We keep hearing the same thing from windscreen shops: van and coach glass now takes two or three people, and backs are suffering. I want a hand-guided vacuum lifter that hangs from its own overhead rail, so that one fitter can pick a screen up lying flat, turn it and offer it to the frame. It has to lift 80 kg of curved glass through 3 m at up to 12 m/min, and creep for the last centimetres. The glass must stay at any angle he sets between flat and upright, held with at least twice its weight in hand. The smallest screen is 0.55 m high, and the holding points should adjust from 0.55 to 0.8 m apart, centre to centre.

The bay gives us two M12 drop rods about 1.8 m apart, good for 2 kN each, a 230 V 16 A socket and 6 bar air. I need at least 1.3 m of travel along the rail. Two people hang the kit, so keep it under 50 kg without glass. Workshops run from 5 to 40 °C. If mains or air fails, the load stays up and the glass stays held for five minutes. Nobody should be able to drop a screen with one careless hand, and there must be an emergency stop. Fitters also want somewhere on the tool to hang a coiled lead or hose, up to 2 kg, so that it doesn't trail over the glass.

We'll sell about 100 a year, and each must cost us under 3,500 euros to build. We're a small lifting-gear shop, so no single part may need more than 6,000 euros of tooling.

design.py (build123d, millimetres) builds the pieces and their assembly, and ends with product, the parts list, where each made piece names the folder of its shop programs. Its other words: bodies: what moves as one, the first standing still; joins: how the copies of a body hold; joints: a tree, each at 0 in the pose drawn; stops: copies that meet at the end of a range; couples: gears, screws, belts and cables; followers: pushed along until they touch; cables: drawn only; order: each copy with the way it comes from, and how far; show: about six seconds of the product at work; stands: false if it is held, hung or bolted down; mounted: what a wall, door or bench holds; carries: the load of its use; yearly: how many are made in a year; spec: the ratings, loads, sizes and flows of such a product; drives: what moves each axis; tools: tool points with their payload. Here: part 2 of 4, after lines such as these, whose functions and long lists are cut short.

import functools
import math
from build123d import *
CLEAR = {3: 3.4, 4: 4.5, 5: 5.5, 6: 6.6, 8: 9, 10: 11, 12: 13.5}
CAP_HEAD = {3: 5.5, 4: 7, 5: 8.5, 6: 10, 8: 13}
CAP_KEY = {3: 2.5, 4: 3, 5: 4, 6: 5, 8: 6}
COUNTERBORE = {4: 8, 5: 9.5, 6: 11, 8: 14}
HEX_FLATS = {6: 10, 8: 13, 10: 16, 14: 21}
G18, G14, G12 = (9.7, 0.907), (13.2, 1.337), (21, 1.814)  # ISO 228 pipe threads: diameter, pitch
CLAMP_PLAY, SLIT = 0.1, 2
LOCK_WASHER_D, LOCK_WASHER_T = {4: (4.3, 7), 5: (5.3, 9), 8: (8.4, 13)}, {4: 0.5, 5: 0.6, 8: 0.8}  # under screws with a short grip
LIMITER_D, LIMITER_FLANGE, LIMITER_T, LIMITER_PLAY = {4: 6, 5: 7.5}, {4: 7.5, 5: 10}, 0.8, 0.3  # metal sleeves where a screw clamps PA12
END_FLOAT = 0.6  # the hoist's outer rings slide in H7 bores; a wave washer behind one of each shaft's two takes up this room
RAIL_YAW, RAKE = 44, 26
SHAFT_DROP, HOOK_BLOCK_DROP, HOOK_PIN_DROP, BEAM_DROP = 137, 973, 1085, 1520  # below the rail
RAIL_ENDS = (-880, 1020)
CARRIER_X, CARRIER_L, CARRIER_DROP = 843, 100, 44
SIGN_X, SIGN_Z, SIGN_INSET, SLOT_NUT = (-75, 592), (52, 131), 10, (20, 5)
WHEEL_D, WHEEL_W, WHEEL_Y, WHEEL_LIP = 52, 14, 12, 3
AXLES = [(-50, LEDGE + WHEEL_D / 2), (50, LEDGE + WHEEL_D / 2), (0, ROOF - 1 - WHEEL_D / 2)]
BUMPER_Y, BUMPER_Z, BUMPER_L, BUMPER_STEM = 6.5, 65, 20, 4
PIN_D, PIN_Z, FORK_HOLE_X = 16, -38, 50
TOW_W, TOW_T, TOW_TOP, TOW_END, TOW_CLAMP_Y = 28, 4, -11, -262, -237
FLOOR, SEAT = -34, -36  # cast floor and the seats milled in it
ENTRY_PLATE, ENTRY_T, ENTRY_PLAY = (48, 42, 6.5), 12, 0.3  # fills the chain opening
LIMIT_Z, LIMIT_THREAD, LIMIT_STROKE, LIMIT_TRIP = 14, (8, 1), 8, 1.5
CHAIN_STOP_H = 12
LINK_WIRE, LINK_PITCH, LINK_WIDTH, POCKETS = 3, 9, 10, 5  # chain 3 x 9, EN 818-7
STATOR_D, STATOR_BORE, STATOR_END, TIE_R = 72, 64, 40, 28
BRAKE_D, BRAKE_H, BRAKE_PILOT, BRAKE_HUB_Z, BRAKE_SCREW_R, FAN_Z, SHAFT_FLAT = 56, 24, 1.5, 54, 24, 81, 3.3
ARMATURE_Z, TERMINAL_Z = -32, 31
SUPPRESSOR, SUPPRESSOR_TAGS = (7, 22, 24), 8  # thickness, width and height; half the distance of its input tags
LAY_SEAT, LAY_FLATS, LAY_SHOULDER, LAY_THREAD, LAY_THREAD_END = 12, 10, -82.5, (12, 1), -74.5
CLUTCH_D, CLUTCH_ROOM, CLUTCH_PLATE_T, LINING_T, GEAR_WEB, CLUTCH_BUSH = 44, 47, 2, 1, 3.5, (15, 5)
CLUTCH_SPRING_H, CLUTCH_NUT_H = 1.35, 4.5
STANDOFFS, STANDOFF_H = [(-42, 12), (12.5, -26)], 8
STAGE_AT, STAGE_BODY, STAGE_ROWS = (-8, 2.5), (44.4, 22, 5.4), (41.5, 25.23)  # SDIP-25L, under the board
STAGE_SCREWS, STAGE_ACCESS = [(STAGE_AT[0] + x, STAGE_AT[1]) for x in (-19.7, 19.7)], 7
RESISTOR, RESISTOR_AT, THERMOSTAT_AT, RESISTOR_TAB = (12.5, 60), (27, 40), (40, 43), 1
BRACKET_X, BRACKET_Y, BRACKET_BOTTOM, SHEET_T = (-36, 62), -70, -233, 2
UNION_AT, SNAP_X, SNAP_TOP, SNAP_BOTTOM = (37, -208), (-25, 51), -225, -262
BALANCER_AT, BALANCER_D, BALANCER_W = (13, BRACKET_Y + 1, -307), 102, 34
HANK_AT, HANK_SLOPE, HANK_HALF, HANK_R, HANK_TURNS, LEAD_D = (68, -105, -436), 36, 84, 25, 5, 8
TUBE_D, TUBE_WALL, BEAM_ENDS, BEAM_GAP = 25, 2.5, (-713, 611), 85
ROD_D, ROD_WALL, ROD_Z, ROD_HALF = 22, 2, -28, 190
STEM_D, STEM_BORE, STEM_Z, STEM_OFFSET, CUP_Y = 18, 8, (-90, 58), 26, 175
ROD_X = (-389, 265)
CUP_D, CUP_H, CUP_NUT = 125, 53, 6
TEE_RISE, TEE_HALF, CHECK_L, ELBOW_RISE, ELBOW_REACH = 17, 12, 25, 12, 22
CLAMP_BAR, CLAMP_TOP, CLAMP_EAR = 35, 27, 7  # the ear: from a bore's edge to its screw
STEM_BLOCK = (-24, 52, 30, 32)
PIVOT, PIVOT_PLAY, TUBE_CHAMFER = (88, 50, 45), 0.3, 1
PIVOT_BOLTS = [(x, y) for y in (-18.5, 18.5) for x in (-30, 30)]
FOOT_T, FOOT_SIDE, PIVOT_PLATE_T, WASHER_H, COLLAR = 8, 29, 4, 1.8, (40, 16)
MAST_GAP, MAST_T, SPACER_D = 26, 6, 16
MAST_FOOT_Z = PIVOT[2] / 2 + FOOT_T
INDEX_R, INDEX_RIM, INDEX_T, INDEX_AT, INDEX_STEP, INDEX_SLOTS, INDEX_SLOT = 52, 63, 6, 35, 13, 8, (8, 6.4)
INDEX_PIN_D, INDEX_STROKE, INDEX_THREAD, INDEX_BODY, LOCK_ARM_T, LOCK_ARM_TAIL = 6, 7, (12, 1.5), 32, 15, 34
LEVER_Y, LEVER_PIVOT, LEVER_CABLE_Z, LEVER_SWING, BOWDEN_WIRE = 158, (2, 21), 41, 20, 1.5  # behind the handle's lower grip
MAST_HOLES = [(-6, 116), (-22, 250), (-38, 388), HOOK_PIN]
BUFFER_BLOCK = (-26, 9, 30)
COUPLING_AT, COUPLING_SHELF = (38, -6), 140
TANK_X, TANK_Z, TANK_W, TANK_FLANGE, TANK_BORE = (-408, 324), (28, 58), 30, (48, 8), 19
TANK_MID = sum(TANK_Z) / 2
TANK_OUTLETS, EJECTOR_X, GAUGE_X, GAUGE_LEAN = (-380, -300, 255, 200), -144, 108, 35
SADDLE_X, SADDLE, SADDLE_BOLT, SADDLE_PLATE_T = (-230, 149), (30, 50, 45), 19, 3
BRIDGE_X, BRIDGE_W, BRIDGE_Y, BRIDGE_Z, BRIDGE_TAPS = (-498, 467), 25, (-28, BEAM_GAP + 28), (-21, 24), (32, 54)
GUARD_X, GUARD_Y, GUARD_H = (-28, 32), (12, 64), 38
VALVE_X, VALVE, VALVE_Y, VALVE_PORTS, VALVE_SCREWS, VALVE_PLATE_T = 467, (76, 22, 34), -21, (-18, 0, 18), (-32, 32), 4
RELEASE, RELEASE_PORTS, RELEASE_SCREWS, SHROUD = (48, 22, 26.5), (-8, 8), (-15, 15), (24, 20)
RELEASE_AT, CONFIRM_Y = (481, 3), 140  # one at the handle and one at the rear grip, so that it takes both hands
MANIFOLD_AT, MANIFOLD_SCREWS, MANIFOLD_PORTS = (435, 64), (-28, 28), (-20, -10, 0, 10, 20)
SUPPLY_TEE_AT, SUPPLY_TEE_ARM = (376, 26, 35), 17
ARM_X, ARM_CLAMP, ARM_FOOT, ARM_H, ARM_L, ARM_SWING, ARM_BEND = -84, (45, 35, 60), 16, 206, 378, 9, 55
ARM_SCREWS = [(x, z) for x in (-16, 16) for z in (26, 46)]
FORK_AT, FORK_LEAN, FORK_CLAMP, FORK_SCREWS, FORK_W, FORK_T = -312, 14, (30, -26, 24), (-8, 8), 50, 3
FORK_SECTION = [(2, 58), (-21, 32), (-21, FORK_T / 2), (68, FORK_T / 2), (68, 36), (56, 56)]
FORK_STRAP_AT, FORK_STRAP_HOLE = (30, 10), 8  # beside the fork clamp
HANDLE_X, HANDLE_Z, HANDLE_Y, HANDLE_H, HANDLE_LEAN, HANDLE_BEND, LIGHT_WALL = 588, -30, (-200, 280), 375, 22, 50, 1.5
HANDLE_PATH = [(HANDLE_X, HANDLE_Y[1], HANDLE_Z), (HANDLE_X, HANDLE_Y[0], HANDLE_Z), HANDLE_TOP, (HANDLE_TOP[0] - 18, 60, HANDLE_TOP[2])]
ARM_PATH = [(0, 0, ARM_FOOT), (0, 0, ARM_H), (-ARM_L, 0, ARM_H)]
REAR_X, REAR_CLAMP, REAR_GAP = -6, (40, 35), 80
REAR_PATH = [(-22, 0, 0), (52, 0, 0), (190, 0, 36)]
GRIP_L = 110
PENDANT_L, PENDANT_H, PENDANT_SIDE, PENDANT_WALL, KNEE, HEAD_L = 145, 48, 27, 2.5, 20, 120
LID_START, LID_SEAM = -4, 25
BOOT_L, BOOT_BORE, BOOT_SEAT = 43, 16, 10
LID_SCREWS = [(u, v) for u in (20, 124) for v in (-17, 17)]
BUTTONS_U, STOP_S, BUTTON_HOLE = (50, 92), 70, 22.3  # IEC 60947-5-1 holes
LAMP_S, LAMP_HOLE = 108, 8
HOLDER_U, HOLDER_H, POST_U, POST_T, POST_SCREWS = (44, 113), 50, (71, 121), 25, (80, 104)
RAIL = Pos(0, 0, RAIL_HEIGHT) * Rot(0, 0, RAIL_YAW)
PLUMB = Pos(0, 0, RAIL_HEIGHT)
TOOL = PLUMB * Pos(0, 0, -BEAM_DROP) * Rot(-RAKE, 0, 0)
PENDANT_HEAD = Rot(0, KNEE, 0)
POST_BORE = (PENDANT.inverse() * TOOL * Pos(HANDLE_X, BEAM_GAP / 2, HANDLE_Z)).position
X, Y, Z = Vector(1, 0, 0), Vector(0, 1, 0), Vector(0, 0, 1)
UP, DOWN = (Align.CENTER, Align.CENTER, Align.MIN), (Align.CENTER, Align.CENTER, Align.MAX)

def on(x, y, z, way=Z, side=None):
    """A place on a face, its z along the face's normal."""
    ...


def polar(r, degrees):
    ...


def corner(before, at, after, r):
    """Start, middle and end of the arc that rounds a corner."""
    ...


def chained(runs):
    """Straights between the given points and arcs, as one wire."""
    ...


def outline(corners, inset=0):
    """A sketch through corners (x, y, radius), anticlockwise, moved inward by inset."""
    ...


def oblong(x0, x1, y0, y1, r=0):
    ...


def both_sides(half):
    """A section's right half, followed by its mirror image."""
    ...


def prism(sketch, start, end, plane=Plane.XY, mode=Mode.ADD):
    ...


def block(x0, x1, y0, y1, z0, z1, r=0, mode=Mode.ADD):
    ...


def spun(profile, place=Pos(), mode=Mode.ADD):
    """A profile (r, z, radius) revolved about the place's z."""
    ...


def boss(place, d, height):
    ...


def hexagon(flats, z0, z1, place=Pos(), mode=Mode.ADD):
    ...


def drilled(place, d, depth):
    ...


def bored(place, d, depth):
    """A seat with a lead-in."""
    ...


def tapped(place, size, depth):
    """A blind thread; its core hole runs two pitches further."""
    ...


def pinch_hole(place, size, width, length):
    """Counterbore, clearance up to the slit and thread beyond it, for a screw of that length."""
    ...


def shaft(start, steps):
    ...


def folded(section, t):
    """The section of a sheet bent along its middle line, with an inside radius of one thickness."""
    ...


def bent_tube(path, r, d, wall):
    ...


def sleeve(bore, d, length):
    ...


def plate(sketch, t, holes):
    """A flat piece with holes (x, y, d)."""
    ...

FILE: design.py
def make_pivot_block():
    """The tilt's plain bearing."""
    long, wide, high = PIVOT
    with BuildPart() as bush:
        Box(long, wide, high)
        bored(on(long / 2, 0, 0, X), TUBE_D + PIVOT_PLAY, long)
        for x, y in PIVOT_BOLTS:
            drilled(Pos(x, y, high / 2), CLEAR[6], high)
    return bush.part


def make_index_plate():
    """Sits on the mast foot and reaches down behind the pivot block."""
    with BuildPart() as index:
        with BuildSketch():
            add(outline([(-20, MAST_FOOT_Z), (FOOT_SIDE, MAST_FOOT_Z), (FOOT_SIDE, -36, 4), (70, -36), (70, 70), (28, 70), (-2, 38, 10), (-20, 38, 3)]))
            Circle(INDEX_RIM, mode=Mode.INTERSECT)
            with PolarLocations(INDEX_R, INDEX_SLOTS, INDEX_AT + RAKE, -INDEX_STEP * INDEX_SLOTS):
                SlotOverall(*INDEX_SLOT, mode=Mode.SUBTRACT)
        extrude(amount=INDEX_T)
    return index.part


INDEX_HOLE = polar(INDEX_R, INDEX_AT)


def lock_arm_outline():
    y, z = INDEX_HOLE
    with BuildSketch() as arm:
        add(outline([(0, -4), (BEAM_GAP, -4), (BEAM_GAP, 14), (y + 16, 14, 4), (y + 11, z + 12, 10), (y - 8, z + 12, 10), (0, 4)]))
        Circle(COLLAR[0] / 2)
        with Locations((BEAM_GAP, 0)):
            Circle(LOCK_ARM_TAIL / 2)
    return arm.face()


def make_lock_arm():
    """A collar beside the pivot block; its tail takes the index pin's load to the second tube."""
    r = COLLAR[0] / 2
    with BuildPart() as arm:
        prism(lock_arm_outline(), 0, LOCK_ARM_T)
        for tube in (0, BEAM_GAP):
            bored(Pos(tube, 0, LOCK_ARM_T), TUBE_D + CLAMP_PLAY, LOCK_ARM_T)
        drilled(Pos(*INDEX_HOLE, LOCK_ARM_T), INDEX_THREAD[0], LOCK_ARM_T)
        drilled(on(0, -r, LOCK_ARM_T / 2, -Y), 8, r)
    return arm.part


def make_mast_spacer():
    return sleeve(8.2, SPACER_D, MAST_GAP)


def make_buffer_block():
    front, back, high = BUFFER_BLOCK
    with BuildPart() as spacer:
        prism(oblong(front, back, -high / 2, high / 2, 2), -MAST_GAP / 2, MAST_GAP / 2, Plane.YZ)
        drilled(on(MAST_GAP / 2, 0, 0, X), 8.2, MAST_GAP)
        tapped(on(0, front, 0, -Y), 6, 13)
    return spacer.part


MAST_FACE = MAST_GAP / 2 + MAST_T
COUPLING_SECTION = [(MAST_FACE + SHEET_T / 2, MAST_HOLES[0][1] - 13), (MAST_FACE + SHEET_T / 2, COUPLING_SHELF - SHEET_T / 2), (COUPLING_AT[0] + 13, COUPLING_SHELF - SHEET_T / 2)]


def make_coupling_bracket():
    with BuildPart() as bracket:
        prism(folded(COUPLING_SECTION, SHEET_T), -13, 13, Plane.XZ)
        drilled(on(MAST_FACE, 0, MAST_HOLES[0][1], -X), CLEAR[8], SHEET_T)
        drilled(Pos(COUPLING_AT[0], 0, COUPLING_SHELF), 14.4, SHEET_T)
    return bracket.part


# ================================================================ beam, carriers and handles
def straight_tube(d, wall, length):
    with BuildPart() as tube:
        Cylinder(d / 2, length, align=UP)
        chamfer(tube.edges().filter_by(GeomType.CIRCLE), TUBE_CHAMFER)
        Hole(d / 2 - wall)
    return tube.part


def make_beam_tube():
    return straight_tube(TUBE_D, TUBE_WALL, BEAM_ENDS[1] - BEAM_ENDS[0])


def make_cross_rod():
    return straight_tube(ROD_D, ROD_WALL, 2 * ROD_HALF)


def cross_clamp_screws(d, z):
    return [on(0, -CLAMP_BAR / 2, TUBE_D / 2 + CLAMP_EAR, -Y), on(CLAMP_BAR / 2, 0, z - d / 2 - CLAMP_EAR, X)]


def cross_clamp(d, z):
    """Grips a beam tube above and a crossing tube of diameter d below."""
    half, bottom = CLAMP_BAR / 2, z - d / 2 - CLAMP_EAR - 7.5
    with BuildPart() as clamp:
        block(-half, half, -half, half, bottom, CLAMP_TOP, 3)
        bored(on(half, 0, 0, X), TUBE_D + CLAMP_PLAY, CLAMP_BAR)
        bored(on(0, -half, z, -Y), d + CLAMP_PLAY, CLAMP_BAR)
        block(-half, half, -SLIT / 2, SLIT / 2, 0, CLAMP_TOP, mode=Mode.SUBTRACT)
        block(-SLIT / 2, SLIT / 2, -half, half, bottom, z, mode=Mode.SUBTRACT)
        for place in cross_clamp_screws(d, z):
            pinch_hole(place, 6, CLAMP_BAR, 30)
    return clamp.part


def make_rod_clamp():
    return cross_clamp(ROD_D, ROD_Z)


def make_handle_clamp():
    return cross_clamp(TUBE_D, HANDLE_Z)


STEM_PINCH = on(-STEM_D / 2 - CLAMP_EAR, -STEM_BLOCK[2] / 2, 0, -Y)
ROD_PINCH = on(STEM_OFFSET + ROD_D / 2 + CLAMP_EAR, 0, STEM_BLOCK[3] / 2)


def make_stem_block():
    x0, x1, wide, high = STEM_BLOCK
    with BuildPart() as clamp:
        prism(oblong(-wide / 2, wide / 2, -high / 2, high / 2, 2), x0, x1, Plane.YZ)
        bored(Pos(0, 0, high / 2), STEM_D + CLAMP_PLAY, high)
        bored(on(STEM_OFFSET, -wide / 2, 0, -Y), ROD_D + CLAMP_PLAY, wide)
        block(x0, 0, -SLIT / 2, SLIT / 2, -high, high, mode=Mode.SUBTRACT)
        block(STEM_OFFSET, x1, -wide, wide, -SLIT / 2, SLIT / 2, mode=Mode.SUBTRACT)
        pinch_hole(STEM_PINCH, 6, wide, 25)
        pinch_hole(ROD_PINCH, 6, high, 25)
    return clamp.part


def make_cup_stem():
    low, high = STEM_Z
    with BuildPart() as stem:
        shaft(low, [(STEM_D, high)])
        drilled(Pos(0, 0, high), STEM_BORE, high - low)
        for place, (d, pitch), depth in ((on(0, 0, high), G18, 10), (on(0, 0, low, -Z), G14, 13)):
            drilled(place, d, depth)
            drilled(place, round(d - pitch, 1), depth + 3)
    return stem.part


BRIDGE_PINCHES = [on(0, y, BRIDGE_Z[0], -Z) for y in (-TUBE_D / 2 - CLAMP_EAR, BEAM_GAP + TUBE_D / 2 + CLAMP_EAR)]


def make_bridge():
    """Ties both beam tubes, and carries a plate on top."""
    half, high = BRIDGE_W / 2, BRIDGE_Z[1] - BRIDGE_Z[0]
    with BuildPart() as bridge:
        prism(oblong(-half, half, *BRIDGE_Z, 2), -BRIDGE_Y[1], -BRIDGE_Y[0], Plane.XZ)
        for y, end in zip((0, BEAM_GAP), BRIDGE_Y):
            bored(on(half, y, 0, X), TUBE_D + CLAMP_PLAY, BRIDGE_W)
            block(-half, half, *sorted((y, end)), sum(BRIDGE_Z) / 2 - SLIT / 2, sum(BRIDGE_Z) / 2 + SLIT / 2, mode=Mode.SUBTRACT)
        for place in BRIDGE_PINCHES:
            pinch_hole(place, 6, high, 40)
        for y in BRIDGE_TAPS:
            tapped(Pos(0, y, BRIDGE_Z[1]), 5, 12)
    return bridge.part


GUARD_SECTION = [(GUARD_Y[1], SHEET_T / 2), (GUARD_Y[0], SHEET_T / 2), (GUARD_Y[0], GUARD_H)]


def make_guard_plate():
    x0, x1 = GUARD_X
    with BuildPart() as guard:
        prism(folded(GUARD_SECTION, SHEET_T), x0, x1, Plane.YZ)
        prism(outline([(x0, -1), (x1, -1), (x1, 12, 3), (x1 - 24, GUARD_H, 6), (x0, GUARD_H, 8)]), -GUARD_Y[1], 0, Plane.XZ, Mode.INTERSECT)
        for y in BRIDGE_TAPS:
            drilled(Pos(0, y, SHEET_T), CLEAR[5], SHEET_T)
    return guard.part


def make_valve_plate():
    holes = [(0, y, CLEAR[5]) for y in BRIDGE_TAPS] + [(x, VALVE_Y, 4) for x in VALVE_SCREWS]
    holes += [(RELEASE_AT[0] - VALVE_X + x, RELEASE_AT[1], 4) for x in RELEASE_SCREWS]
    holes += [(MANIFOLD_AT[0] - VALVE_X, MANIFOLD_AT[1] + y, 4) for y in MANIFOLD_SCREWS]
    return plate(outline([(-40, -33, 4), (40, -33, 4), (40, 14, 4), (14, 40, 4), (14, 97, 4), (-40, 97, 4)]), VALVE_PLATE_T, holes)


def tank_section():
    (wide, thick), (low, high), r = TANK_FLANGE, TANK_Z, TANK_BORE / 2
    half = [(wide / 2, low, 1), (wide / 2, low + thick, 1), (TANK_W / 2, low + thick, 0.5), (TANK_W / 2, high, 2)]
    return outline(both_sides(half)) - oblong(-r, r, TANK_MID - r, TANK_MID + r, r)


TANK_PORT_Z = TANK_MID + 2
TANK_PORTS = [on(x, side * TANK_W / 2, TANK_PORT_Z, Y * side) for x, side in zip(TANK_OUTLETS, (-1, 1) * 2)]
INDICATOR_PORT, GAUGE_PORT = (on(x, -TANK_W / 2, TANK_PORT_Z, -Y) for x in (EJECTOR_X, GAUGE_X))


def make_vacuum_tank():
    """An extruded manifold: it stores the vacuum and leads it to the cups."""
    with BuildPart() as tank:
        prism(tank_section(), *TANK_X, Plane.YZ)
        for x, way in zip(TANK_X, (-X, X)):
            drilled(on(x, 0, TANK_MID, way), G12[0], 14)
        for place in (*TANK_PORTS, INDICATOR_PORT, GAUGE_PORT):
            drilled(place, G18[0], TANK_W / 2)
        drilled(Pos(EJECTOR_X, 0, TANK_Z[1]), G14[0], TANK_W / 2)
        for x in SADDLE_X:
            for y in (-SADDLE_BOLT, SADDLE_BOLT):
                drilled(on(x, y, TANK_Z[0], -Z), 6, TANK_FLANGE[1])
    return tank.part


def make_saddle():
    """A plastic block round a beam tube, slit at the back; through bolts squeeze it."""
    (long, wide, high), top = SADDLE, TANK_Z[0]
    with BuildPart() as saddle:
        block(-long / 2, long / 2, -wide / 2, wide / 2, top - high, top)
        bored(on(long / 2, 0, 0, X), TUBE_D + CLAMP_PLAY, long)
        block(-long, long, 0, wide, -SLIT / 2, SLIT / 2, mode=Mode.SUBTRACT)
        for y in (-SADDLE_BOLT, SADDLE_BOLT):
            drilled(Pos(0, y, top), CLEAR[6], high)
    return saddle.part


def make_saddle_plate():
    return plate(oblong(-SADDLE[0] / 2, SADDLE[0] / 2, -28, 28, 3), SADDLE_PLATE_T, [(0, y, CLEAR[6]) for y in (-SADDLE_BOLT, SADDLE_BOLT)])


def arm_clamp_outline():
    _, wide, top = ARM_CLAMP
    return outline([(-wide / 2, -wide / 2, wide / 2), (wide / 2, -wide / 2, wide / 2), (wide / 2, top, 3), (-wide / 2, top, 3)])


def make_arm_clamp():
    """A tee clamp: one slit and four screws grip both the beam tube and the bent arm."""
    long, wide, top = ARM_CLAMP
    with BuildPart() as clamp:
        prism(arm_clamp_outline(), -long / 2, long / 2, Plane.YZ)
        bored(on(long / 2, 0, 0, X), TUBE_D + CLAMP_PLAY, long)
        bored(Pos(0, 0, top), ROD_D + CLAMP_PLAY, top - ARM_FOOT)
        block(-long, long, -SLIT / 2, SLIT / 2, 0, top, mode=Mode.SUBTRACT)
        for x, z in ARM_SCREWS:
            pinch_hole(on(x, -wide / 2, z, -Y), 5, wide, 30)
    return clamp.part


def make_bent_arm():
    return bent_tube(ARM_PATH, ARM_BEND, ROD_D, ROD_WALL)


FORK_PINCH = on(0, FORK_CLAMP[0] / 2, -ROD_D / 2 - CLAMP_EAR, Y)


def make_fork_clamp():
    bar, low, high = FORK_CLAMP
    with BuildPart() as clamp:
        block(-bar / 2, bar / 2, -bar / 2, bar / 2, low, high, 2)
        bored(on(bar / 2, 0, 0, X), ROD_D + CLAMP_PLAY, bar)
        block(-bar, bar, -SLIT / 2, SLIT / 2, low, 0, mode=Mode.SUBTRACT)
        pinch_hole(FORK_PINCH, 6, bar, 25)
        for y in FORK_SCREWS:
            tapped(Pos(0, y, high), 4, 9.5)
    return clamp.part


def make_fork():
    with BuildPart() as fork:
        prism(folded(FORK_SECTION, FORK_T), -FORK_W + 15, 15, Plane.XZ)
        for y in FORK_SCREWS:
            drilled(Pos(0, y, FORK_T), CLEAR[4], FORK_T)
        drilled(Pos(*FORK_STRAP_AT, FORK_T), FORK_STRAP_HOLE, FORK_T)
    return fork.part


def make_handle():
    return bent_tube(HANDLE_PATH, HANDLE_BEND, TUBE_D, LIGHT_WALL)


REAR_PINCHES = [on(0, y, -REAR_CLAMP[1] / 2, -Z) for y in (-TUBE_D / 2 - CLAMP_EAR, REAR_GAP + TUBE_D / 2 + CLAMP_EAR)]


def make_rear_clamp():
    (wide, high), ends = REAR_CLAMP, (-28, REAR_GAP + 28)
    with BuildPart() as clamp:
        prism(oblong(-wide / 2, wide / 2, -high / 2, high / 2, 2), -ends[1], -ends[0], Plane.XZ)
        for y, end in zip((0, REAR_GAP), ends):
            bored(on(wide / 2, y, 0, X), TUBE_D + CLAMP_PLAY, wide)
            block(-wide, wide, *sorted((y, end)), -SLIT / 2, SLIT / 2, mode=Mode.SUBTRACT)
        for place in REAR_PINCHES:
            pinch_hole(place, 6, high, 30)
        for x in RELEASE_SCREWS:
            tapped(Pos(x, CONFIRM_Y - BEAM_GAP, high / 2), 4, 10)
    return clamp.part


def make_rear_handle():
    return bent_tube(REAR_PATH, HANDLE_BEND, TUBE_D, LIGHT_WALL)


# ================================================================ pendant (x along its lower half from the knee)
POST_PINCH = on(POST_U[1], 0, POST_BORE.Z - TUBE_D / 2 - CLAMP_EAR, X)


def make_holder_post():
    low, near = POST_BORE.Z - CLAMP_TOP, POST_U[1] - POST_BORE.X
    with BuildPart() as post:
        block(*POST_U, -POST_T / 2, POST_T / 2, low, -SHEET_T, 2)
        bored(on(POST_BORE.X, -POST_T / 2, POST_BORE.Z, -Y), TUBE_D + CLAMP_PLAY, POST_T)
        block(POST_BORE.X - SLIT / 2, POST_BORE.X + SLIT / 2, -POST_T, POST_T, low, POST_BORE.Z, mode=Mode.SUBTRACT)
        drilled(POST_PINCH, COUNTERBORE[6], 5)
        drilled(POST_PINCH, CLEAR[6], near)
        tapped(POST_PINCH, 6, 37)
        for u in POST_SCREWS:
            tapped(Pos(u, 0, -SHEET_T), 5, 13)
    return post.part


HOLDER_SECTION = both_sides([(-PENDANT_SIDE - 1.5, HOLDER_H), (-PENDANT_SIDE - 1.5, -SHEET_T / 2)])


def make_pendant_holder():
    with BuildPart() as holder:
        prism(folded(HOLDER_SECTION, SHEET_T), *HOLDER_U, Plane.YZ)
        fillet(holder.edges().filter_by(Axis.Y).group_by(Axis.Z)[-1], 4)
        for u in POST_SCREWS:
            drilled(Pos(u, 0, 0), CLEAR[5], SHEET_T)
    return holder.part


def on_head(s, w):
    """A point of the pendant's raised half: s along it from the knee, w up from its underside."""
    at = (PENDANT_HEAD * Pos(-s, 0, w)).position
    return at.X, at.Z


@functools.cache
def pendant_form(wall=0):
    knee = PENDANT_H * math.tan(math.radians(KNEE / 2))
    side = [(0, 0, 60), (PENDANT_L, 0, 13), (PENDANT_L, PENDANT_H, 13), (knee, PENDANT_H, 20), (*on_head(HEAD_L, PENDANT_H), 8), (*on_head(HEAD_L, 0), 8)]
    with BuildPart() as form:
        prism(outline(side, wall), wall - PENDANT_SIDE, PENDANT_SIDE - wall, Plane.XZ)
        fillet(form.faces().filter_by(Plane.XZ).edges(), 7 - wall)
    return form.part


NECK = [(HEAD_L - 2, 25, 19, 20, 8), (HEAD_L + 30, 28, 21, 20, 10), (HEAD_L + 47, 29, 19, 18, 12), (HEAD_L + 60, 29, 14, 14, 12)]  # s, w, half height, half width, radius
NECK_END = PENDANT_HEAD * on(-NECK[-1][0], 0, NECK[-1][1], -X)


@functools.cache
def pendant_shell():
    with BuildPart() as shell:
        add(pendant_form())
        loft([PENDANT_HEAD * (Plane.YZ.offset(-s) * oblong(-b, b, w - a, w + a, r)) for s, w, a, b, r in NECK], ruled=True)
        add(pendant_form(PENDANT_WALL), mode=Mode.SUBTRACT)
        spun([(0, -67), (12.5, -67), (16, -30), (12, -BOOT_SEAT), (BOOT_BORE / 2, -BOOT_SEAT), (BOOT_BORE / 2, 0), (0, 0)], NECK_END, Mode.SUBTRACT)
        for u, v in LID_SCREWS:
            boss(Pos(u, v, 1), 9, PENDANT_H - 2)
    return shell.part


def make_pendant_body():
    with BuildPart() as body:
        add(pendant_shell())
        guard = [(STOP_S + 30, PENDANT_H - 1), (STOP_S + 23, PENDANT_H - 1), (STOP_S + 23, PENDANT_H + 13), (STOP_S + 26, PENDANT_H + 13)]
        prism(outline([on_head(s, w) for s, w in guard]), -15, 15, Plane.XZ)  # rib ahead of the stop button
        block(LID_START, PENDANT_L + 1, -30, 30, LID_SEAM, 70, mode=Mode.SUBTRACT)
        drilled(PENDANT_HEAD * Pos(-STOP_S, 0, PENDANT_H), BUTTON_HOLE, 5)
        drilled(PENDANT_HEAD * Pos(-LAMP_S, 0, PENDANT_H), LAMP_HOLE, 5)
        for u, v in LID_SCREWS:
            drilled(Pos(u, v, LID_SEAM), 2.3, 12)
        for u in POST_SCREWS:
            drilled(Pos(u, 0, PENDANT_WALL), LIMITER_D[5] + LIMITER_PLAY, PENDANT_WALL)
    return body.part


def make_pendant_lid():
    with BuildPart() as lid:
        add(pendant_shell())
        block(LID_START + 0.3, PENDANT_L + 1, -30, 30, LID_SEAM, 70, mode=Mode.INTERSECT)
        for u in BUTTONS_U:
            drilled(Pos(u, 0, PENDANT_H), BUTTON_HOLE, 5)
        for u, v in LID_SCREWS:
            drilled(Pos(u, v, PENDANT_H), 3.2, PENDANT_H)
            drilled(Pos(u, v, PENDANT_H), 6.2, PENDANT_H - LID_SEAM - 16)
    return lid.part


# ================================================================ standard parts
def shank(d, length):
    tip = min(0.6, 0.12 * d)
    spun([(0, -length), (d / 2 - tip, -length), (d / 2, tip - length), (d / 2, 0), (0, 0)])


def chamfered_hexagon(flats, high):
    edge = 0.062 * flats
    hexagon(flats, 0, high)
    spun([(0, 0), (flats / 2 - 0.01, 0), (0.58 * flats, edge), (0.58 * flats, high - edge), (flats / 2 - 0.01, high), (0, high)], mode=Mode.INTERSECT)


@functools.cache
def make_cap_screw(d, length):
    with BuildPart() as screw:
        Cylinder(CAP_HEAD[d] / 2, d, align=UP)
        chamfer(screw.edges().sort_by(Axis.Z)[-1], d / 12)
        hexagon(CAP_KEY[d], 0.45 * d, d, mode=Mode.SUBTRACT)
        shank(d, length)
    return screw.part


@functools.cache
def make_button_screw(d, length):
    with BuildPart() as screw:
        spun([(0, 0), (0.95 * d, 0), (0.95 * d, 0.08 * d), (0.75 * d, 0.38 * d, 0.9 * d), (0.38 * d, 0.55 * d), (0, 0.55 * d)])
        hexagon({4: 2.5, 5: 3, 8: 5}[d], 0.2 * d, d, mode=Mode.SUBTRACT)
        shank(d, length)
    return screw.part


@functools.cache
def make_hex_bolt(d, length):
    with BuildPart() as bolt:
        chamfered_hexagon(HEX_FLATS[d], {6: 4, 8: 5.3, 10: 6.4}[d])
        shank(d, length)
    return bolt.part


@functools.cache
def make_nut(d, high, collar=0):
    with BuildPart() as nut:
        chamfered_hexagon(HEX_FLATS[d], high)
        if collar:
            spun([(0, high), (0.47 * HEX_FLATS[d], high), (0.4 * HEX_FLATS[d], high + collar), (0, high + collar)])
        Hole(d / 2)
    return nut.part


def make_set_screw():
    with BuildPart() as screw:
        shank(8, 8)
        hexagon(4, -3, 0, mode=Mode.SUBTRACT)
    return screw.part


def make_lid_screw():
    with BuildPart() as screw:
        spun([(0, -25), (0.3, -25), (1.45, -22.7), (1.45, 0), (2.75, 0), (2.75, 1.4), (1.8, 2.4), (0, 2.4)])
        block(-1.4, 1.4, -0.35, 0.35, 1.1, 3, mode=Mode.SUBTRACT)
        block(-0.35, 0.35, -1.4, 1.4, 1.1, 3, mode=Mode.SUBTRACT)
    return screw.part


def make_dowel():
    with BuildPart() as dowel:
        shaft(0, [(4, 12)])
    return dowel.part


@functools.cache
def make_e_clip(groove, d, t):
    with BuildPart() as clip:
        add(sleeve(groove, d, t))
        block(0, d, -0.42 * groove, 0.42 * groove, 0, t, mode=Mode.SUBTRACT)
    return clip.part


@functools.cache
def make_inner_ring(bore, d, width):
    return sleeve(bore, bore + 0.32 * (d - bore), width)


@functools.cache
def make_outer_ring(bore, d, width):
    return sleeve(bore + 0.32 * (d - bore) + 0.1, d, width)


def make_key(d, width, length, depth, middle):
    with BuildPart() as key:
        prism(oblong(-width / 2, width / 2, middle - length / 2, middle + length / 2, width / 2), d / 2 - depth, d / 2 - depth + width, Plane.YZ)
    return key.part


def make_slot_nut():
    side, t = SLOT_NUT
    return plate(oblong(-side / 2, side / 2, -side / 2, side / 2, 1), t, [(0, 0, 5)])


def make_insert():
    with BuildPart() as insert:
        Cylinder(3.5, 10, align=DOWN)
        Hole(3)
    return insert.part


def make_standoff():
    with BuildPart() as standoff:
        hexagon(5.5, 0, STANDOFF_H)
        shank(3, 6)
        drilled(Pos(0, 0, STANDOFF_H), 3, 6)
    return standoff.part


def make_gland():
    with BuildPart() as gland:
        spun([(0, -8), (8, -8), (8, 0), (7.6, 0), (7.6, 5.5), (10.6, 5.5), (10.6, 19), (7.6, 25), (0, 25)])
        hexagon(19, 0, 3.5)
        Hole(4)
    return gland.part


def make_collar():
    d, wide = COLLAR
    with BuildPart() as collar:
        shaft(0, [(d, wide)])
        bored(Pos(0, 0, wide), TUBE_D + CLAMP_PLAY, wide)
        drilled(on(d / 2, 0, wide / 2, X), 8, d / 2)
    return collar.part


def revolved(*profile):
    with BuildPart() as piece:
        spun(list(profile))
    return piece.part


def make_spring_washer():
    """DIN 6796, 2 high when free."""
    return revolved((3.2, WASHER_H - 1.5), (6.5, 0), (7, 0), (7, 1.5), (4.5, WASHER_H), (3.2, WASHER_H))


@functools.cache
def make_lock_washer(d):
    """Pressed flat, without its serrations"""
    return sleeve(*LOCK_WASHER_D[d], LOCK_WASHER_T[d])


def make_limiter(d, grip):
    """Carries the screw's preload past the plastic, which its flange holds down."""
    bore, r, flange = CLEAR[d] / 2, LIMITER_D[d] / 2, LIMITER_FLANGE[d] / 2
    return revolved((bore, -grip), (r, -grip), (r, 0), (flange, 0), (flange, LIMITER_T), (bore, LIMITER_T))


def make_bumper():
    stem = BUMPER_STEM / 2 + 0.3  # squeezed in its hole
    return revolved((0, -10), (stem - 0.8, -10), (stem, -8), (stem, 0), (7, 0), (7, BUMPER_L, 2), (0, BUMPER_L))


@functools.cache
def make_tube_plug(d, wall):
    bore = d / 2 - wall + 0.3  # the ribs are pressed flat
    return revolved((0, 0), (bore - 2, 0), (bore - 2, -12), (bore - 0.5, -12), (bore, -11), (bore, 0), (d / 2, 0), (d / 2, 4, 2.5), (0, 4))


def make_grip():
    r = TUBE_D / 2
    return revolved((0, 0), (r - 0.4, 0), (r - 0.4, -GRIP_L), (r + 2, -GRIP_L), (r + 2, 4, 5), (0, 4))


def make_index_plunger():
    with BuildPart() as plunger:
        shank(INDEX_THREAD[0], LOCK_ARM_T)
        hexagon(14, 0, 8)
        spun([(0, 8), (6, 8), (6, INDEX_BODY - 8), (4, INDEX_BODY - 6), (4, INDEX_BODY), (0, INDEX_BODY)])
        drilled(on(0, 0, -LOCK_ARM_T, -Z), INDEX_PIN_D + 0.06, LOCK_ARM_T + INDEX_STROKE)
        drilled(Pos(0, 0, INDEX_BODY), 5, 8)
        drilled(Pos(0, 0, INDEX_BODY), BOWDEN_WIRE + 0.5, INDEX_BODY)
    return plunger.part


def make_index_pin():
    with BuildPart() as pin:
        shank(INDEX_PIN_D, LOCK_ARM_T + INDEX_STROKE)
    return pin.part


def make_lever_bracket():
    with BuildPart() as bracket:
        boss(on(0, -8, 0, Y), TUBE_D + 6, 16)
        prism(outline([(-8, 8), (8, 8), (8, 28, 3), (-6, 47, 2), (-18, 47, 2), (-18, 35, 2)]), -7, 7, Plane.YZ)
        drilled(on(0, 20, 0, Y), TUBE_D, 40)
        block(-3.1, 3.1, -6, 9, 14, 48, mode=Mode.SUBTRACT)
        boss(on(-7, *LEVER_PIVOT, X), 5, 14)
        drilled(on(0, -18, LEVER_CABLE_Z, -Y), 5, 8)
        drilled(on(0, -18, LEVER_CABLE_Z, -Y), BOWDEN_WIRE + 0.5, 14)
    return bracket.part


def make_tilt_lever():
    with BuildPart() as lever:
        prism(outline([(-3, 16, 4), (7, 16, 4), (10, 36, 8), (108, 60, 2), (108, 66, 2), (25, 49, 20), (-6, 45, 1), (-6, 36, 1)]), -3, 3, Plane.YZ)
        drilled(on(3, *LEVER_PIVOT, X), 5.1, 6)
    return lever.part


def make_mast_buffer():
    return revolved((0, -10), (3, -10), (3, 0), (13, 0), (13, 16, 3), (0, 16))


CLAMP_TIERS = ((-39, 10), (-65, 8))  # level and bore for hose and mains lead


def make_cable_clamp():
    with BuildPart() as clamp:
        spun([(0, -28), (4.5, -28), (4.5, -16), (9, -13), (13, -5), (13, 0), (3, 0), (3, 11), (0, 11)])
        for z, _ in CLAMP_TIERS:
            spun([(0, -15), (10, -15), (14, -8, 4), (14, 8, 4), (10, 15), (0, 15)], on(0, 0, z, Y))
            block(-20, 20, -7, 7, z - 5, z + 5, 5)
        for x in (-15, 15):
            boss(Pos(x, 0, -74), 4, 44)
            boss(Pos(x, 0, -34), 7, 5)
        for z, d in CLAMP_TIERS:
            spun([(0, -15), (d / 2 + 3, -15), (d / 2, -5), (d / 2, 5), (d / 2 + 3, 15), (0, 15)], on(0, 0, z, Y), Mode.SUBTRACT)
    return clamp.part


# ================================================================ bought units of the hoist
def make_stator():
    """Steel tube with two magnets and the brush holders."""
    with BuildPart() as stator:
        spun([(24.5, -26), (STATOR_BORE / 2, -26), (STATOR_BORE / 2, 18), (24.5, 18)])
        block(-8, 8, -40, 40, SEAT, STATOR_END, mode=Mode.SUBTRACT)
        spun([(STATOR_BORE / 2, SEAT), (STATOR_D / 2, SEAT), (STATOR_D / 2, STATOR_END), (STATOR_BORE / 2, STATOR_END)])
        for side in (1, -1):
            block(*sorted((side * 13.3, side * 33)), -5, 5, 28, 36)
        block(-39, -35, -6, 6, TERMINAL_Z, TERMINAL_Z + 6)  # terminals
    return stator.part


def make_brush_suppressor():
    """Lies on the motor's can, to which its earth tab is soldered; its two outputs are soldered to the terminals."""
    (thick, wide, high), r = SUPPRESSOR, STATOR_D / 2
    with BuildPart() as suppressor:
        block(-r - thick, 3 - r, -wide / 2, wide / 2, TERMINAL_Z - high, TERMINAL_Z, 1)
        drilled(Pos(0, 0, TERMINAL_Z), STATOR_D, high)
    return suppressor.part


def make_armature():
    with BuildPart() as armature:
        spun([(7.5, ARMATURE_Z), (20, ARMATURE_Z, 5), (20, -24), (24, -24), (24, 16), (20, 16), (20, 25, 5), (13.1, 25), (13.1, 38), (7.5, 38)])
        with Locations((0, 0, -4)), PolarLocations(23.5, 12):
            Box(4, 2, 40, mode=Mode.SUBTRACT)
    return armature.part


def make_brake_body():
    """Flange, pressure plate and magnet pot of the spring-set brake."""
    r = BRAKE_D / 2
    with BuildPart() as brake:
        spun([(10, 0), (r, 0), (r, 8), (r - 1, 8), (r - 1, 9), (r, 9), (r, BRAKE_H, 1), (6, BRAKE_H), (6, 12), (10, 12), (10, 7), (20.5, 7), (20.5, 2), (10, 2)])
        for k in range(3):
            drilled(Pos(*polar(BRAKE_SCREW_R, 120 * k), BRAKE_H), CLEAR[3], BRAKE_H)
    return brake.part


def make_brake_terminal():
    with BuildPart() as terminal:
        block(26, 31, -4, 4, 14, 20, 1)
        drilled(Pos(0, 0, BRAKE_H), BRAKE_D, BRAKE_H)
    return terminal.part


def flatted_bore(z0, z1):
    prism(oblong(-4, 4, -4, 4, 4) - oblong(SHAFT_FLAT, 5, -5, 5), z0, z1, mode=Mode.SUBTRACT)


def make_brake_disc():
    with BuildPart() as disc:
        spun([(0, 1), (8, 1), (8, 2.1), (20, 2.1), (20, 6.9), (8, 6.9), (8, 11), (0, 11)])
        flatted_bore(0, 12)
    return disc.part


def make_fan():
    with BuildPart() as fan:
        boss(Pos(), 16, 9)
        with Locations(*[Rot(0, 0, 360 * k / 7) * Pos(15, 0, 4.5) * Rot(40, 0, 0) for k in range(7)]):
            Box(17, 10, 1)
        flatted_bore(0, 9)
    return fan.part


def make_wave_washer(bearing_size):
    """Drawn as a flat ring, 0.2 into the floor that it presses on"""
    d = bearing_size[1]
    return sleeve(d - 5, d - 0.3, END_FLOAT + 0.2)


def make_clutch_lining():
    return sleeve(CLUTCH_BUSH[0] + 0.2, CLUTCH_D, LINING_T)


def make_clutch_bush():
    d, long = CLUTCH_BUSH
    return sleeve(LAY_SEAT + 0.03, d - 0.04, long)

def make_clutch_spring():
    """Disc spring 28 x 12.2 x 1, 1.95 high when free."""
    return revolved((6.1, CLUTCH_SPRING_H - 1), (13, 0), (14, 0), (14, 1), (7.5, CLUTCH_SPRING_H), (6.1, CLUTCH_SPRING_H))


def make_clutch_nut():
    with BuildPart() as nut:
        shaft(0, [(22, CLUTCH_NUT_H)])
        Hole(LAY_SEAT / 2)
        with PolarLocations(11, 4):
            Box(4, 3, 2 * CLUTCH_NUT_H, mode=Mode.SUBTRACT)
    return nut.part


def make_limit_switch():
    with BuildPart() as switch:
        hexagon(10, -13, 0)
        shaft(-1, [(LIMIT_THREAD[0], ENTRY_T)])
        drilled(Pos(0, 0, ENTRY_T), 4.1, ENTRY_T + LIMIT_STROKE)
    return switch.part


def make_limit_plunger():
    return revolved((0, 0), (2, 0), (2, ENTRY_T + LIMIT_STROKE, 1), (0, ENTRY_T + LIMIT_STROKE))


def make_chain_stop():
    """Two halves clamped round a link, drawn as one"""
    with BuildPart() as stop:
        prism(outline(both_sides([(10, 0, 1), (18, 8, 1), (18, CHAIN_STOP_H, 1)])), -6, 6, Plane.YZ)
        for a, b in ((LINK_WIDTH, LINK_WIRE), (LINK_WIRE, LINK_WIDTH)):
            block(-a / 2, a / 2, -b / 2, b / 2, 0, CHAIN_STOP_H, LINK_WIRE / 2, Mode.SUBTRACT)
    return stop.part


def make_lowering_resistor():
    """A cartridge, set in heat-conducting paste; the thermostat's stud holds its tab down."""
    (d, long), hole = RESISTOR, Vector(THERMOSTAT_AT) - Vector(RESISTOR_AT)
    with BuildPart() as resistor:
        shaft(-long, [(d - 0.05, RESISTOR_TAB + 1)])
        with BuildSketch():
            SlotCenterPoint(hole / 2, hole, 10)
        extrude(amount=RESISTOR_TAB)
        drilled(Pos(hole + Z * RESISTOR_TAB), CLEAR[4], RESISTOR_TAB)
    return resistor.part


def make_thermostat():
    with BuildPart() as thermostat:
        hexagon(10, 0, 7)
        shank(4, 8)
    return thermostat.part


def make_power_stage():
    """Each row of its pins is drawn as a strip"""
    (long, wide, high), (row, gap) = STAGE_BODY, STAGE_ROWS
    with BuildPart() as stage:
        block(-long / 2, long / 2, -wide / 2, wide / 2, 0, high, 1)
        prism(folded(both_sides([(-gap / 2, STANDOFF_H), (-gap / 2, 3.5)]), 0.5), -row / 2, row / 2, Plane.YZ)
        for x, _ in STAGE_SCREWS:
            drilled(Pos(x - STAGE_AT[0], 0, high), CLEAR[3], high)
    return stage.part


def make_power_module():
    with BuildPart() as module:
        block(-31.5, 2.5, -7.5, 12.5, 0, 15, 1)
    return module.part


def make_earth_lug():
    with BuildPart() as lug:
        add(sleeve(4.3, 8, 0.8))
        block(3, 7, -2, 2, 0, 0.8)
        boss(Pos(6.5, 0, 0), 3.6, 10)
    return lug.part


def wire_link(wire, width, length):
    """An oval ring in the XZ plane; width and length are those of its centre line."""
    path = (Plane.XZ * oblong(-width / 2, width / 2, -length / 2, length / 2, width / 2)).outer_wire()
    with BuildPart() as link:
        with BuildSketch(Plane(path @ 0, z_dir=path % 0)):
            Circle(wire / 2)
        sweep(path=path)
    return link.part


CHAIN_LINKS = (HOOK_BLOCK_DROP - SHAFT_DROP - 44) // LINK_PITCH
CHAIN_PIN_Z = -6


def make_load_chain():
    """The hanging fall, from the hook block's pin up into the entry plate."""
    link = wire_link(LINK_WIRE, LINK_WIDTH - LINK_WIRE, LINK_PITCH + LINK_WIRE - 0.2)
    with BuildPart() as chain:
        with Locations(*[Pos(0, 0, CHAIN_PIN_Z + 2.9 + LINK_PITCH * k) * Rot(0, 0, 90 * (k % 2)) for k in range(CHAIN_LINKS)]):
            add(link)
    return chain.part


def make_hook_block():
    with BuildPart() as body:
        spun([(0, 0), (0, -26), (11, -26), (11, -38), (6.1, -38), (6.1, -48), (12, -48), (18.5, -32, 20), (18.5, -8, 10), (13, 0)])
        block(-5.3, 5.3, -1.6, 1.6, -11.5, 0, mode=Mode.SUBTRACT)
        block(-1.8, 1.8, -5.3, 5.3, -2.5, 0, mode=Mode.SUBTRACT)
        boss(on(0, -5, CHAIN_PIN_Z, Y), 2.9, 10)
    return body.part


def make_hook():
    wire, r = 14, 21
    centre = HOOK_BLOCK_DROP - HOOK_PIN_DROP + r - wire / 2 - SPACER_D / 2
    bowl = [Vector(0, y, centre + z) for y, z in (polar(r, a) for a in (35, -90, -190))]
    neck = Vector(0, 0, centre + r / math.sin(math.radians(35)))
    path = chained([[Vector(0, 0, -49)], corner(Vector(0, 0, 0), neck, bowl[0], 16), bowl, [bowl[2] + Vector(0, *polar(8, 80))]])
    with BuildPart() as hook:
        with BuildSketch(Plane(path @ 0, z_dir=path % 0)):
            Circle(wire / 2)
        sweep(path=path)
        spun([(0, -50), (6, -50), (6, -38), (10.5, -38), (10.5, -26.2), (0, -26.2)])
        prism(outline([(-19, centre + 10), (-17.5, centre + 10), (-3, -64), (-4.5, -64)]), -4, 4, Plane.YZ)  # safety latch
    return hook.part


def make_snap_hook():
    """Bent from flat spring wire."""
    half = (SNAP_TOP - SNAP_BOTTOM) / 2 - 1.3
    loop = [(-10, -half, 10), (10, -half, 10), (10, half, 10), (-10, half, 10)]
    with BuildPart() as hook:
        prism(outline(loop) - outline(loop, 1.5), -2, 2, Plane.XZ)
    return hook.part


def make_balancer_case():
    r, half = BALANCER_D / 2, BALANCER_W / 2
    with BuildPart() as case:
        spun([(0, -half), (r, -half, 6), (r, half, 3), (0, half)])
        for x in SNAP_X:
            u, v = x - BALANCER_AT[0], SNAP_BOTTOM - BALANCER_AT[2]
            block(u - 8, u + 8, 10, v + 8, -1, 1, 7)
            drilled(Pos(u, v, 1), 7, 2)
        spun([(0, half), (14, half), (14, half + 14, 2), (9, half + 14), (9, half + 11), (5, half + 11), (5, half + 16), (0, half + 16)])
    return case.part


def make_balancer_face():
    half = BALANCER_W / 2
    return revolved((14, half), (BALANCER_D / 2 - 4, half), (BALANCER_D / 2 - 5, half + 1.5), (14, half + 3))


def make_rope_stop():
    return revolved((1, -10), (10, -10, 8), (10, 10, 8), (1, 10))


def make_lead_strap():
    """Stretched round the hank."""
    a, b = (HANK_TURNS + 1) * LEAD_D / 2 - 1, HANK_R + LEAD_D / 2 - 1
    with BuildPart() as strap:
        prism(oblong(-a - 2, a + 2, -b - 2, b + 2, 6) - oblong(-a, a, -b, b, 4), -14, 14)
        block(a + 1, a + 16, -12, 12, -14, 14, 4)  # buckle
    return strap.part


def make_fork_strap():
    """Drawn shut; its stud snaps into the fork's floor."""
    r = FORK_STRAP_HOLE / 2
    with BuildPart() as strap:
        prism(oblong(-20, 20, 0, 35, 8) - oblong(-18, 18, 2, 33, 6), -6.5, 6.5, Plane.XZ)
        spun([(0, -11), (r - 0.5, -11), (r - 0.1, -7), (r + 0.4, -FORK_T), (r - 0.1, -FORK_T), (r - 0.1, 1), (0, 1)])
    return strap.part


def make_mains_coupler():
    """CEE 7/3 trailing socket."""
    return revolved((0, -45), (0, -62), (19, -62), (19, -80), (24, -80, 2), (24, -60), (21, -57), (18, -20, 6), (10, -16), (9, 0), (4, 0), (4, -45))


def make_mains_plug():
    """CEE 7/4 plug."""
    return revolved((0, -62), (0, -104), (4, -104), (4, -116), (7, -116), (13, -84), (18.9, -80), (18.9, -62))


def make_pendant_boot():
    bore = LEAD_D / 2
    barb = [(bore, -BOOT_SEAT - 6), (BOOT_BORE / 2 - 1, -BOOT_SEAT - 6), (BOOT_BORE / 2 + 1.5, -BOOT_SEAT), (BOOT_BORE / 2, -BOOT_SEAT)]
    return revolved(*barb, (BOOT_BORE / 2, 0), (14, 0), (8, BOOT_L, 2), (bore, BOOT_L))


def make_switch_body():
    """Snaps into a 22 mm hole."""
    wall = -PENDANT_WALL
    return revolved((0, -34), (10, -34), (11, -10), (11.6, wall), (11, wall), (11, 0), (14.5, 0), (14.5, 2, 1), (9.1, 2), (9.1, -8), (0, -8))


def make_push_button():
    return revolved((0, -5), (9, -5), (9, 3.5, 1), (0, 3.5))


def make_stop_button():
    return revolved((0, -5), (9, -5), (9, 6), (19, 6), (19, 17, 4), (0, 19))


def make_pilot_lamp():
    r, wall = LAMP_HOLE / 2, -PENDANT_WALL
    return revolved((0, -14), (r - 0.5, -14), (r - 0.1, -8), (r + 0.4, wall), (r - 0.1, wall), (r - 0.1, 0), (7, 0), (7, 5, 3), (0, 5))


# ================================================================ bought air parts
def make_bulkhead_union():
    with BuildPart() as union:
        spun([(0, -20), (6, -20), (6, -14), (7, -14), (7, 0), (8, 0), (8, 20, 1), (0, 20)])
        hexagon(19, 0, 6)
        Hole(3)
        drilled(Pos(0, 0, 20), 10, 12)
        drilled(on(0, 0, -20, -Z), 8, 12)
    return union.part


def make_quick_coupling():
    with BuildPart() as coupling:
        spun([(0, -22), (6, -22), (6, -12), (7, -12), (7, 0), (9, 0), (9, 14), (11.5, 14), (11.5, 44, 2), (6, 46), (6, 54), (7, 54), (7, 76, 1), (0, 76)])
        hexagon(19, 0, 8)
        hexagon(15, 54, 62)
        Hole(2.5)
        drilled(Pos(0, 0, 76), 8, 12)
        drilled(on(0, 0, -22, -Z), 6, 10)
    return coupling.part


def make_suction_cup():
    r = CUP_D / 2
    outside = [(22, 0, 2), (23, -8, 3), (43, -25, 3), (29, -36, 2), (44, -42, 30), (r, 1.5 - CUP_H), (r, -CUP_H)]
    inside = [(r - 2, -CUP_H), (43, -44.5, 30), (23, -37, 3), (37.5, -25, 1), (19, -9), (10, -9), (10, 0)]
    with BuildPart() as cup:
        spun((outside + inside)[::-1])
        for k in range(24):  # friction ribs
            prism(outline([(29, -38), (29, -40.5), (46, -48), (46, -45.5)]), -0.8, 0.8, Plane.XZ.rotated((0, 0, 15 * k + 7.5)))
    return cup.part


def make_cup_fitting():
    with BuildPart() as fitting:
        spun([(0, -11), (15, -11), (15, -9), (10, -9), (10, 0), (G14[0] / 2, 0), (G14[0] / 2, CUP_NUT + 10), (0, CUP_NUT + 10)])
        hexagon(21, 0, CUP_NUT)
        Hole(3.5)
    return fitting.part


def make_tee():
    with BuildPart() as tee:
        boss(Pos(0, 0, -7), G18[0], 7)
        boss(Pos(), 13, TEE_RISE)
        hexagon(14, 0, 6)
        boss(on(-TEE_HALF, 0, TEE_RISE, X), 16, 2 * TEE_HALF)
        drilled(on(TEE_HALF, 0, TEE_RISE, X), G18[0], 2 * TEE_HALF)
        drilled(Pos(0, 0, TEE_RISE), 6, TEE_RISE + 7)
    return tee.part


def make_check_valve():
    with BuildPart() as valve:
        spun([(0, -7), (G18[0] / 2, -7), (G18[0] / 2, 0), (7, 0), (7, CHECK_L), (0, CHECK_L)])
        hexagon(15, 1, 8)
        hexagon(15, 14, CHECK_L - 1)
        Hole(2.5)
        drilled(Pos(0, 0, CHECK_L), G18[0], 8)
    return valve.part


def make_elbow():
    """Swivel elbow for 6 mm tube; its mouth faces +x."""
    with BuildPart() as elbow:
        spun([(0, -6), (G18[0] / 2, -6), (G18[0] / 2, 0), (6, 0), (6, ELBOW_RISE + 6.5, 3), (0, ELBOW_RISE + 6.5)])
        hexagon(13, 0, 4.5)
        spun([(0, 0), (4.5, 0), (4.5, 9), (5.5, 10), (5.5, ELBOW_REACH), (0, ELBOW_REACH)], on(0, 0, ELBOW_RISE, X))
        drilled(Pos(0, 0, ELBOW_RISE + 2.5), 5, ELBOW_RISE + 9)
        drilled(on(ELBOW_REACH, 0, ELBOW_RISE, X), 4, ELBOW_REACH)
        drilled(on(ELBOW_REACH, 0, ELBOW_RISE, X), 6, 10)
    return elbow.part


FITTING_L = 15


def make_straight_fitting():
    with BuildPart() as fitting:
        spun([(0, -6), (G18[0] / 2, -6), (G18[0] / 2, 0), (5.5, 0), (5.5, FITTING_L), (0, FITTING_L)])
        hexagon(13, 0, 7)
        Hole(2)
        drilled(Pos(0, 0, FITTING_L), 6, 10)
    return fitting.part


def make_tank_plug():
    with BuildPart() as plug:
        spun([(0, -10), (G12[0] / 2, -10), (G12[0] / 2, 0), (13, 0), (13, 4, 1), (0, 4)])
        hexagon(10, -3, 4, mode=Mode.SUBTRACT)
    return plug.part


EJECTOR_H, EJECTOR_INLET = 55, on(-23, 0, 14, -X, Y)


def make_ejector():
    with BuildPart() as ejector:
        spun([(0, -6), (G14[0] / 2, -6), (G14[0] / 2, 0), (14, 0), (14, 22), (23, 24), (23, EJECTOR_H, 3), (0, EJECTOR_H)])
        boss(on(0, 0, 14, -X), 15, 23)
        Hole(3)
        drilled(Pos(0, 0, EJECTOR_H), G12[0], 12)
        drilled(EJECTOR_INLET, G18[0], 8)
        drilled(EJECTOR_INLET, 3, 23)
    return ejector.part


def make_silencer():
    return revolved((0, 84), (8, 84), (8, -10), (G12[0] / 2, -10), (G12[0] / 2, 0), (12.5, 0), (12.5, 88, 2), (8, 89), (8, 99, 3), (0, 99))


def make_vacuum_indicator():
    return revolved((0, -6), (G18[0] / 2, -6), (G18[0] / 2, 0), (8, 0), (8, 9, 3), (0, 9))


GAUGE_SOCKET = on(-20, 13, 21, Y)


def make_gauge_elbow():
    with BuildPart() as elbow:
        spun([(0, -6), (G18[0] / 2, -6), (G18[0] / 2, 0), (7, 0), (7, 11), (0, 11)])
        prism(outline([(-12, -14, 3), (14, -14, 3), (14, 13, 3), (-42, 13, 2), (-42, -5, 2), (-12, -5, 2)]), 11, 31)
        drilled(GAUGE_SOCKET, G18[0], 9)
        drilled(on(0, 0, -6, -Z), 4, 29)
        block(-22, 0, 0, 5, 19.5, 22.5, mode=Mode.SUBTRACT)
    return elbow.part


def make_gauge_case():
    with BuildPart() as gauge:
        spun([(0, -7), (G18[0] / 2, -7), (G18[0] / 2, 10), (16, 10, 2), (16, 32, 1), (14, 32), (14, 29), (0, 29)])
        block(-5.5, 5.5, -5.5, 5.5, 0, 6, 1)
        boss(Pos(0, 0, 29), 3, 2)
        block(-0.5, 0.5, -3, 11, 30.3, 31)  # pointer
    return gauge.part


def make_gauge_dial():
    with BuildPart() as dial:
        spun([(1.5, 29), (14, 29), (14, 30), (1.5, 30)])
        with Locations((0, 0, 30)), PolarLocations(11.5, 11, -45, 297):
            Box(3, 0.5, 0.6, mode=Mode.SUBTRACT)
    return dial.part


VALVE_STROKE = 5


def hand_valve(size, ports, screws, collar):
    (long, wide, high), (d, reach) = size, collar
    with BuildPart() as valve:
        prism(oblong(-wide / 2, wide / 2, -high / 2, high / 2, 2), -long / 2, long / 2, Plane.YZ)
        for x in ports:
            drilled(on(x, -wide / 2, 0, -Y), G18[0], 8)
        for x in screws:
            drilled(Pos(x, 0, high / 2), CLEAR[4], high)
        spun([(0, 0), (d / 2, 0), (d / 2, reach), (d / 2 - 1.5, reach), (8.05, reach - 4), (8.05, 2), (0, 2)], on(long / 2, 0, 0, X))
    return valve.part


def valve_button(reach):
    return revolved((0, 2 + VALVE_STROKE), (8, 2 + VALVE_STROKE), (8, reach, 2), (0, reach))


def make_valve_body():
    return hand_valve(VALVE, VALVE_PORTS, VALVE_SCREWS, (20, 18))


def make_valve_button():
    return valve_button(26)


def make_release_valve():
    return hand_valve(RELEASE, RELEASE_PORTS, RELEASE_SCREWS, SHROUD)


def make_release_button():
    """Ends 1 under its shroud's rim, so that only a fingertip can press it."""
    return valve_button(SHROUD[1] - 1)


SUPPLY_MOUTHS = [on(*(way * SUPPLY_TEE_ARM), way) for way in (-X, -Y, X)]
MANIFOLD_MOUTHS = [on(-7, y, 7, -X) for y in MANIFOLD_PORTS] + [on(7, 0, 7, X)]  # pilot line, four cups, inlet


def make_supply_tee():
    with BuildPart() as tee:
        for mouth in SUPPLY_MOUTHS:
            spun([(0, -SUPPLY_TEE_ARM), (4, -SUPPLY_TEE_ARM), (4, -11), (5.5, -10), (5.5, 0), (0, 0)], mouth)
        for mouth in SUPPLY_MOUTHS:
            drilled(mouth, 6, 9)
            drilled(mouth, 4, SUPPLY_TEE_ARM)
    return tee.part


def make_release_manifold():
    with BuildPart() as manifold:
        block(-7, 7, -33, 33, 0, 14, 2)
        block(-2, 2, -23, 23, 5, 9, mode=Mode.SUBTRACT)
        for place in MANIFOLD_MOUTHS:
            drilled(place, 6, 6)
        for y in MANIFOLD_SCREWS:
            drilled(Pos(0, y, 14), CLEAR[4], 14)
    return manifold.part


# ================================================================ places of repeated pieces
RAIL_END_PLACES = [RAIL * Pos(RAIL_ENDS[0], 0, 0), RAIL * Pos(RAIL_ENDS[1], 0, 0) * Rot(0, 0, 180)]
WHEEL_PLACES = [RAIL * on(x, 0, z, Y * side) for x, z in AXLES for side in (-1, 1)]
WHEEL_BEARING = Pos(0, 0, WHEEL_Y + WHEEL_LIP)
CABLE_CLAMPS = [RAIL * Pos(FORK_HOLE_X, TOW_CLAMP_Y, TOW_TOP - TOW_T), RAIL * Pos(CARRIER_X, 0, -CARRIER_DROP) * Rot(0, 0, -38)]
BALANCER = RAIL * on(*BALANCER_AT, -Y)
HANK = PLUMB * Pos(HANK_AT) * Rot(0, 90 + HANK_SLOPE, 0)
STRAPS = [HANK * Pos(0, 0, s) for s in (-HANK_HALF, HANK_HALF)]
ROPE_ENDS = [(BALANCER * Pos(*polar(BALANCER_D / 2, -25))).position, (STRAPS[1] * Pos(-(HANK_TURNS + 1) * LEAD_D / 2 - 1, HANK_R, -12)).position]
ROPE_STOP = on(*sum(ROPE_ENDS, Vector()) / 2, (ROPE_ENDS[0] - ROPE_ENDS[1]).normalized())
ROD_CLAMPS = [TOOL * Pos(x, y, 0) * Rot(0, 0, turn) for x in ROD_X for y, turn in ((0, 0), (BEAM_GAP, 180))]
HANDLE_CLAMPS = [TOOL * Pos(HANDLE_X, y, 0) * Rot(0, 0, turn) for y, turn in ((0, 0), (BEAM_GAP, 180))]
STEMS = [TOOL * Pos(x + side * STEM_OFFSET, y, 0) for x, side in zip(ROD_X, (-1, 1)) for y in (-CUP_Y, CUP_Y)]
STEM_BLOCKS = [stem * Pos(0, 0, ROD_Z) * Rot(0, 0, 180 * (k // 2)) for k, stem in enumerate(STEMS)]
CUPS = [stem * Pos(0, 0, STEM_Z[0] - CUP_NUT) for stem in STEMS]
CHECKS = [stem * on(side * TEE_HALF, 0, STEM_Z[1] + TEE_RISE, X * side, -Z) for stem in STEMS for side in (-1, 1)]
VACUUM_SIDES, BLOW_SIDES = (1, 3, 4, 6), (0, 2, 5, 7)  # each tee's inner and outer arm
CUP_ELBOWS = [check * Pos(0, 0, CHECK_L) for check in CHECKS]
PIVOT_COLLAR = TOOL * on(PIVOT[0] / 2 + 0.1, 0, 0, X, -Z)
LOCK_ARM = TOOL * on(-PIVOT[0] / 2 - 0.1 - LOCK_ARM_T, 0, 0, X)
COLLAR_SCREWS = [LOCK_ARM * on(0, -TUBE_D / 2 - 8, LOCK_ARM_T / 2, -Y), PIVOT_COLLAR * on(TUBE_D / 2 + 8, 0, COLLAR[1] / 2, X)]
INDEX = LOCK_ARM * on(*INDEX_HOLE, 0, -Z)
LEVER = TOOL * Pos(HANDLE_X, LEVER_Y, HANDLE_Z)
TANK = TOOL * Pos(0, BEAM_GAP, 0)
EJECTOR = TANK * Pos(EJECTOR_X, 0, TANK_Z[1])
GAUGE = TANK * GAUGE_PORT * Rot(0, 0, -GAUGE_LEAN)
BRIDGES = [TOOL * Pos(x, 0, 0) for x in BRIDGE_X]
VALVE_DECK = BRIDGE_Z[1] + VALVE_PLATE_T
GRIP_VALVE = TOOL * Pos(VALVE_X, VALVE_Y, VALVE_DECK + VALVE[2] / 2)
RELEASE_SEATS = [TOOL * Pos(*RELEASE_AT, VALVE_DECK), TOOL * Pos(REAR_X, CONFIRM_Y, REAR_CLAMP[1] / 2)]
RELEASE_VALVES = [seat * Pos(0, 0, RELEASE[2] / 2) * Rot(180, 0, 0) for seat in RELEASE_SEATS]
VALVE_ELBOWS = [GRIP_VALVE * on(x, -VALVE[1] / 2, 0, -Y) * Rot(0, 0, turn) for x, turn in zip(VALVE_PORTS, (200, 224, 230))]  # ejector, supply, pilot
RELEASE_ELBOWS = [valve * on(x, -RELEASE[1] / 2, 0, -Y) * Rot(0, 0, turn) for valve, turns in zip(RELEASE_VALVES, ((180, 0), (280, 300))) for x, turn in zip(RELEASE_PORTS, turns)]
VALVE_BUTTONS = [GRIP_VALVE * on(VALVE[0] / 2, 0, 0, X)] + [valve * on(RELEASE[0] / 2, 0, 0, X) for valve in RELEASE_VALVES]
SUPPLY_TEE = TOOL * Pos(SUPPLY_TEE_AT)
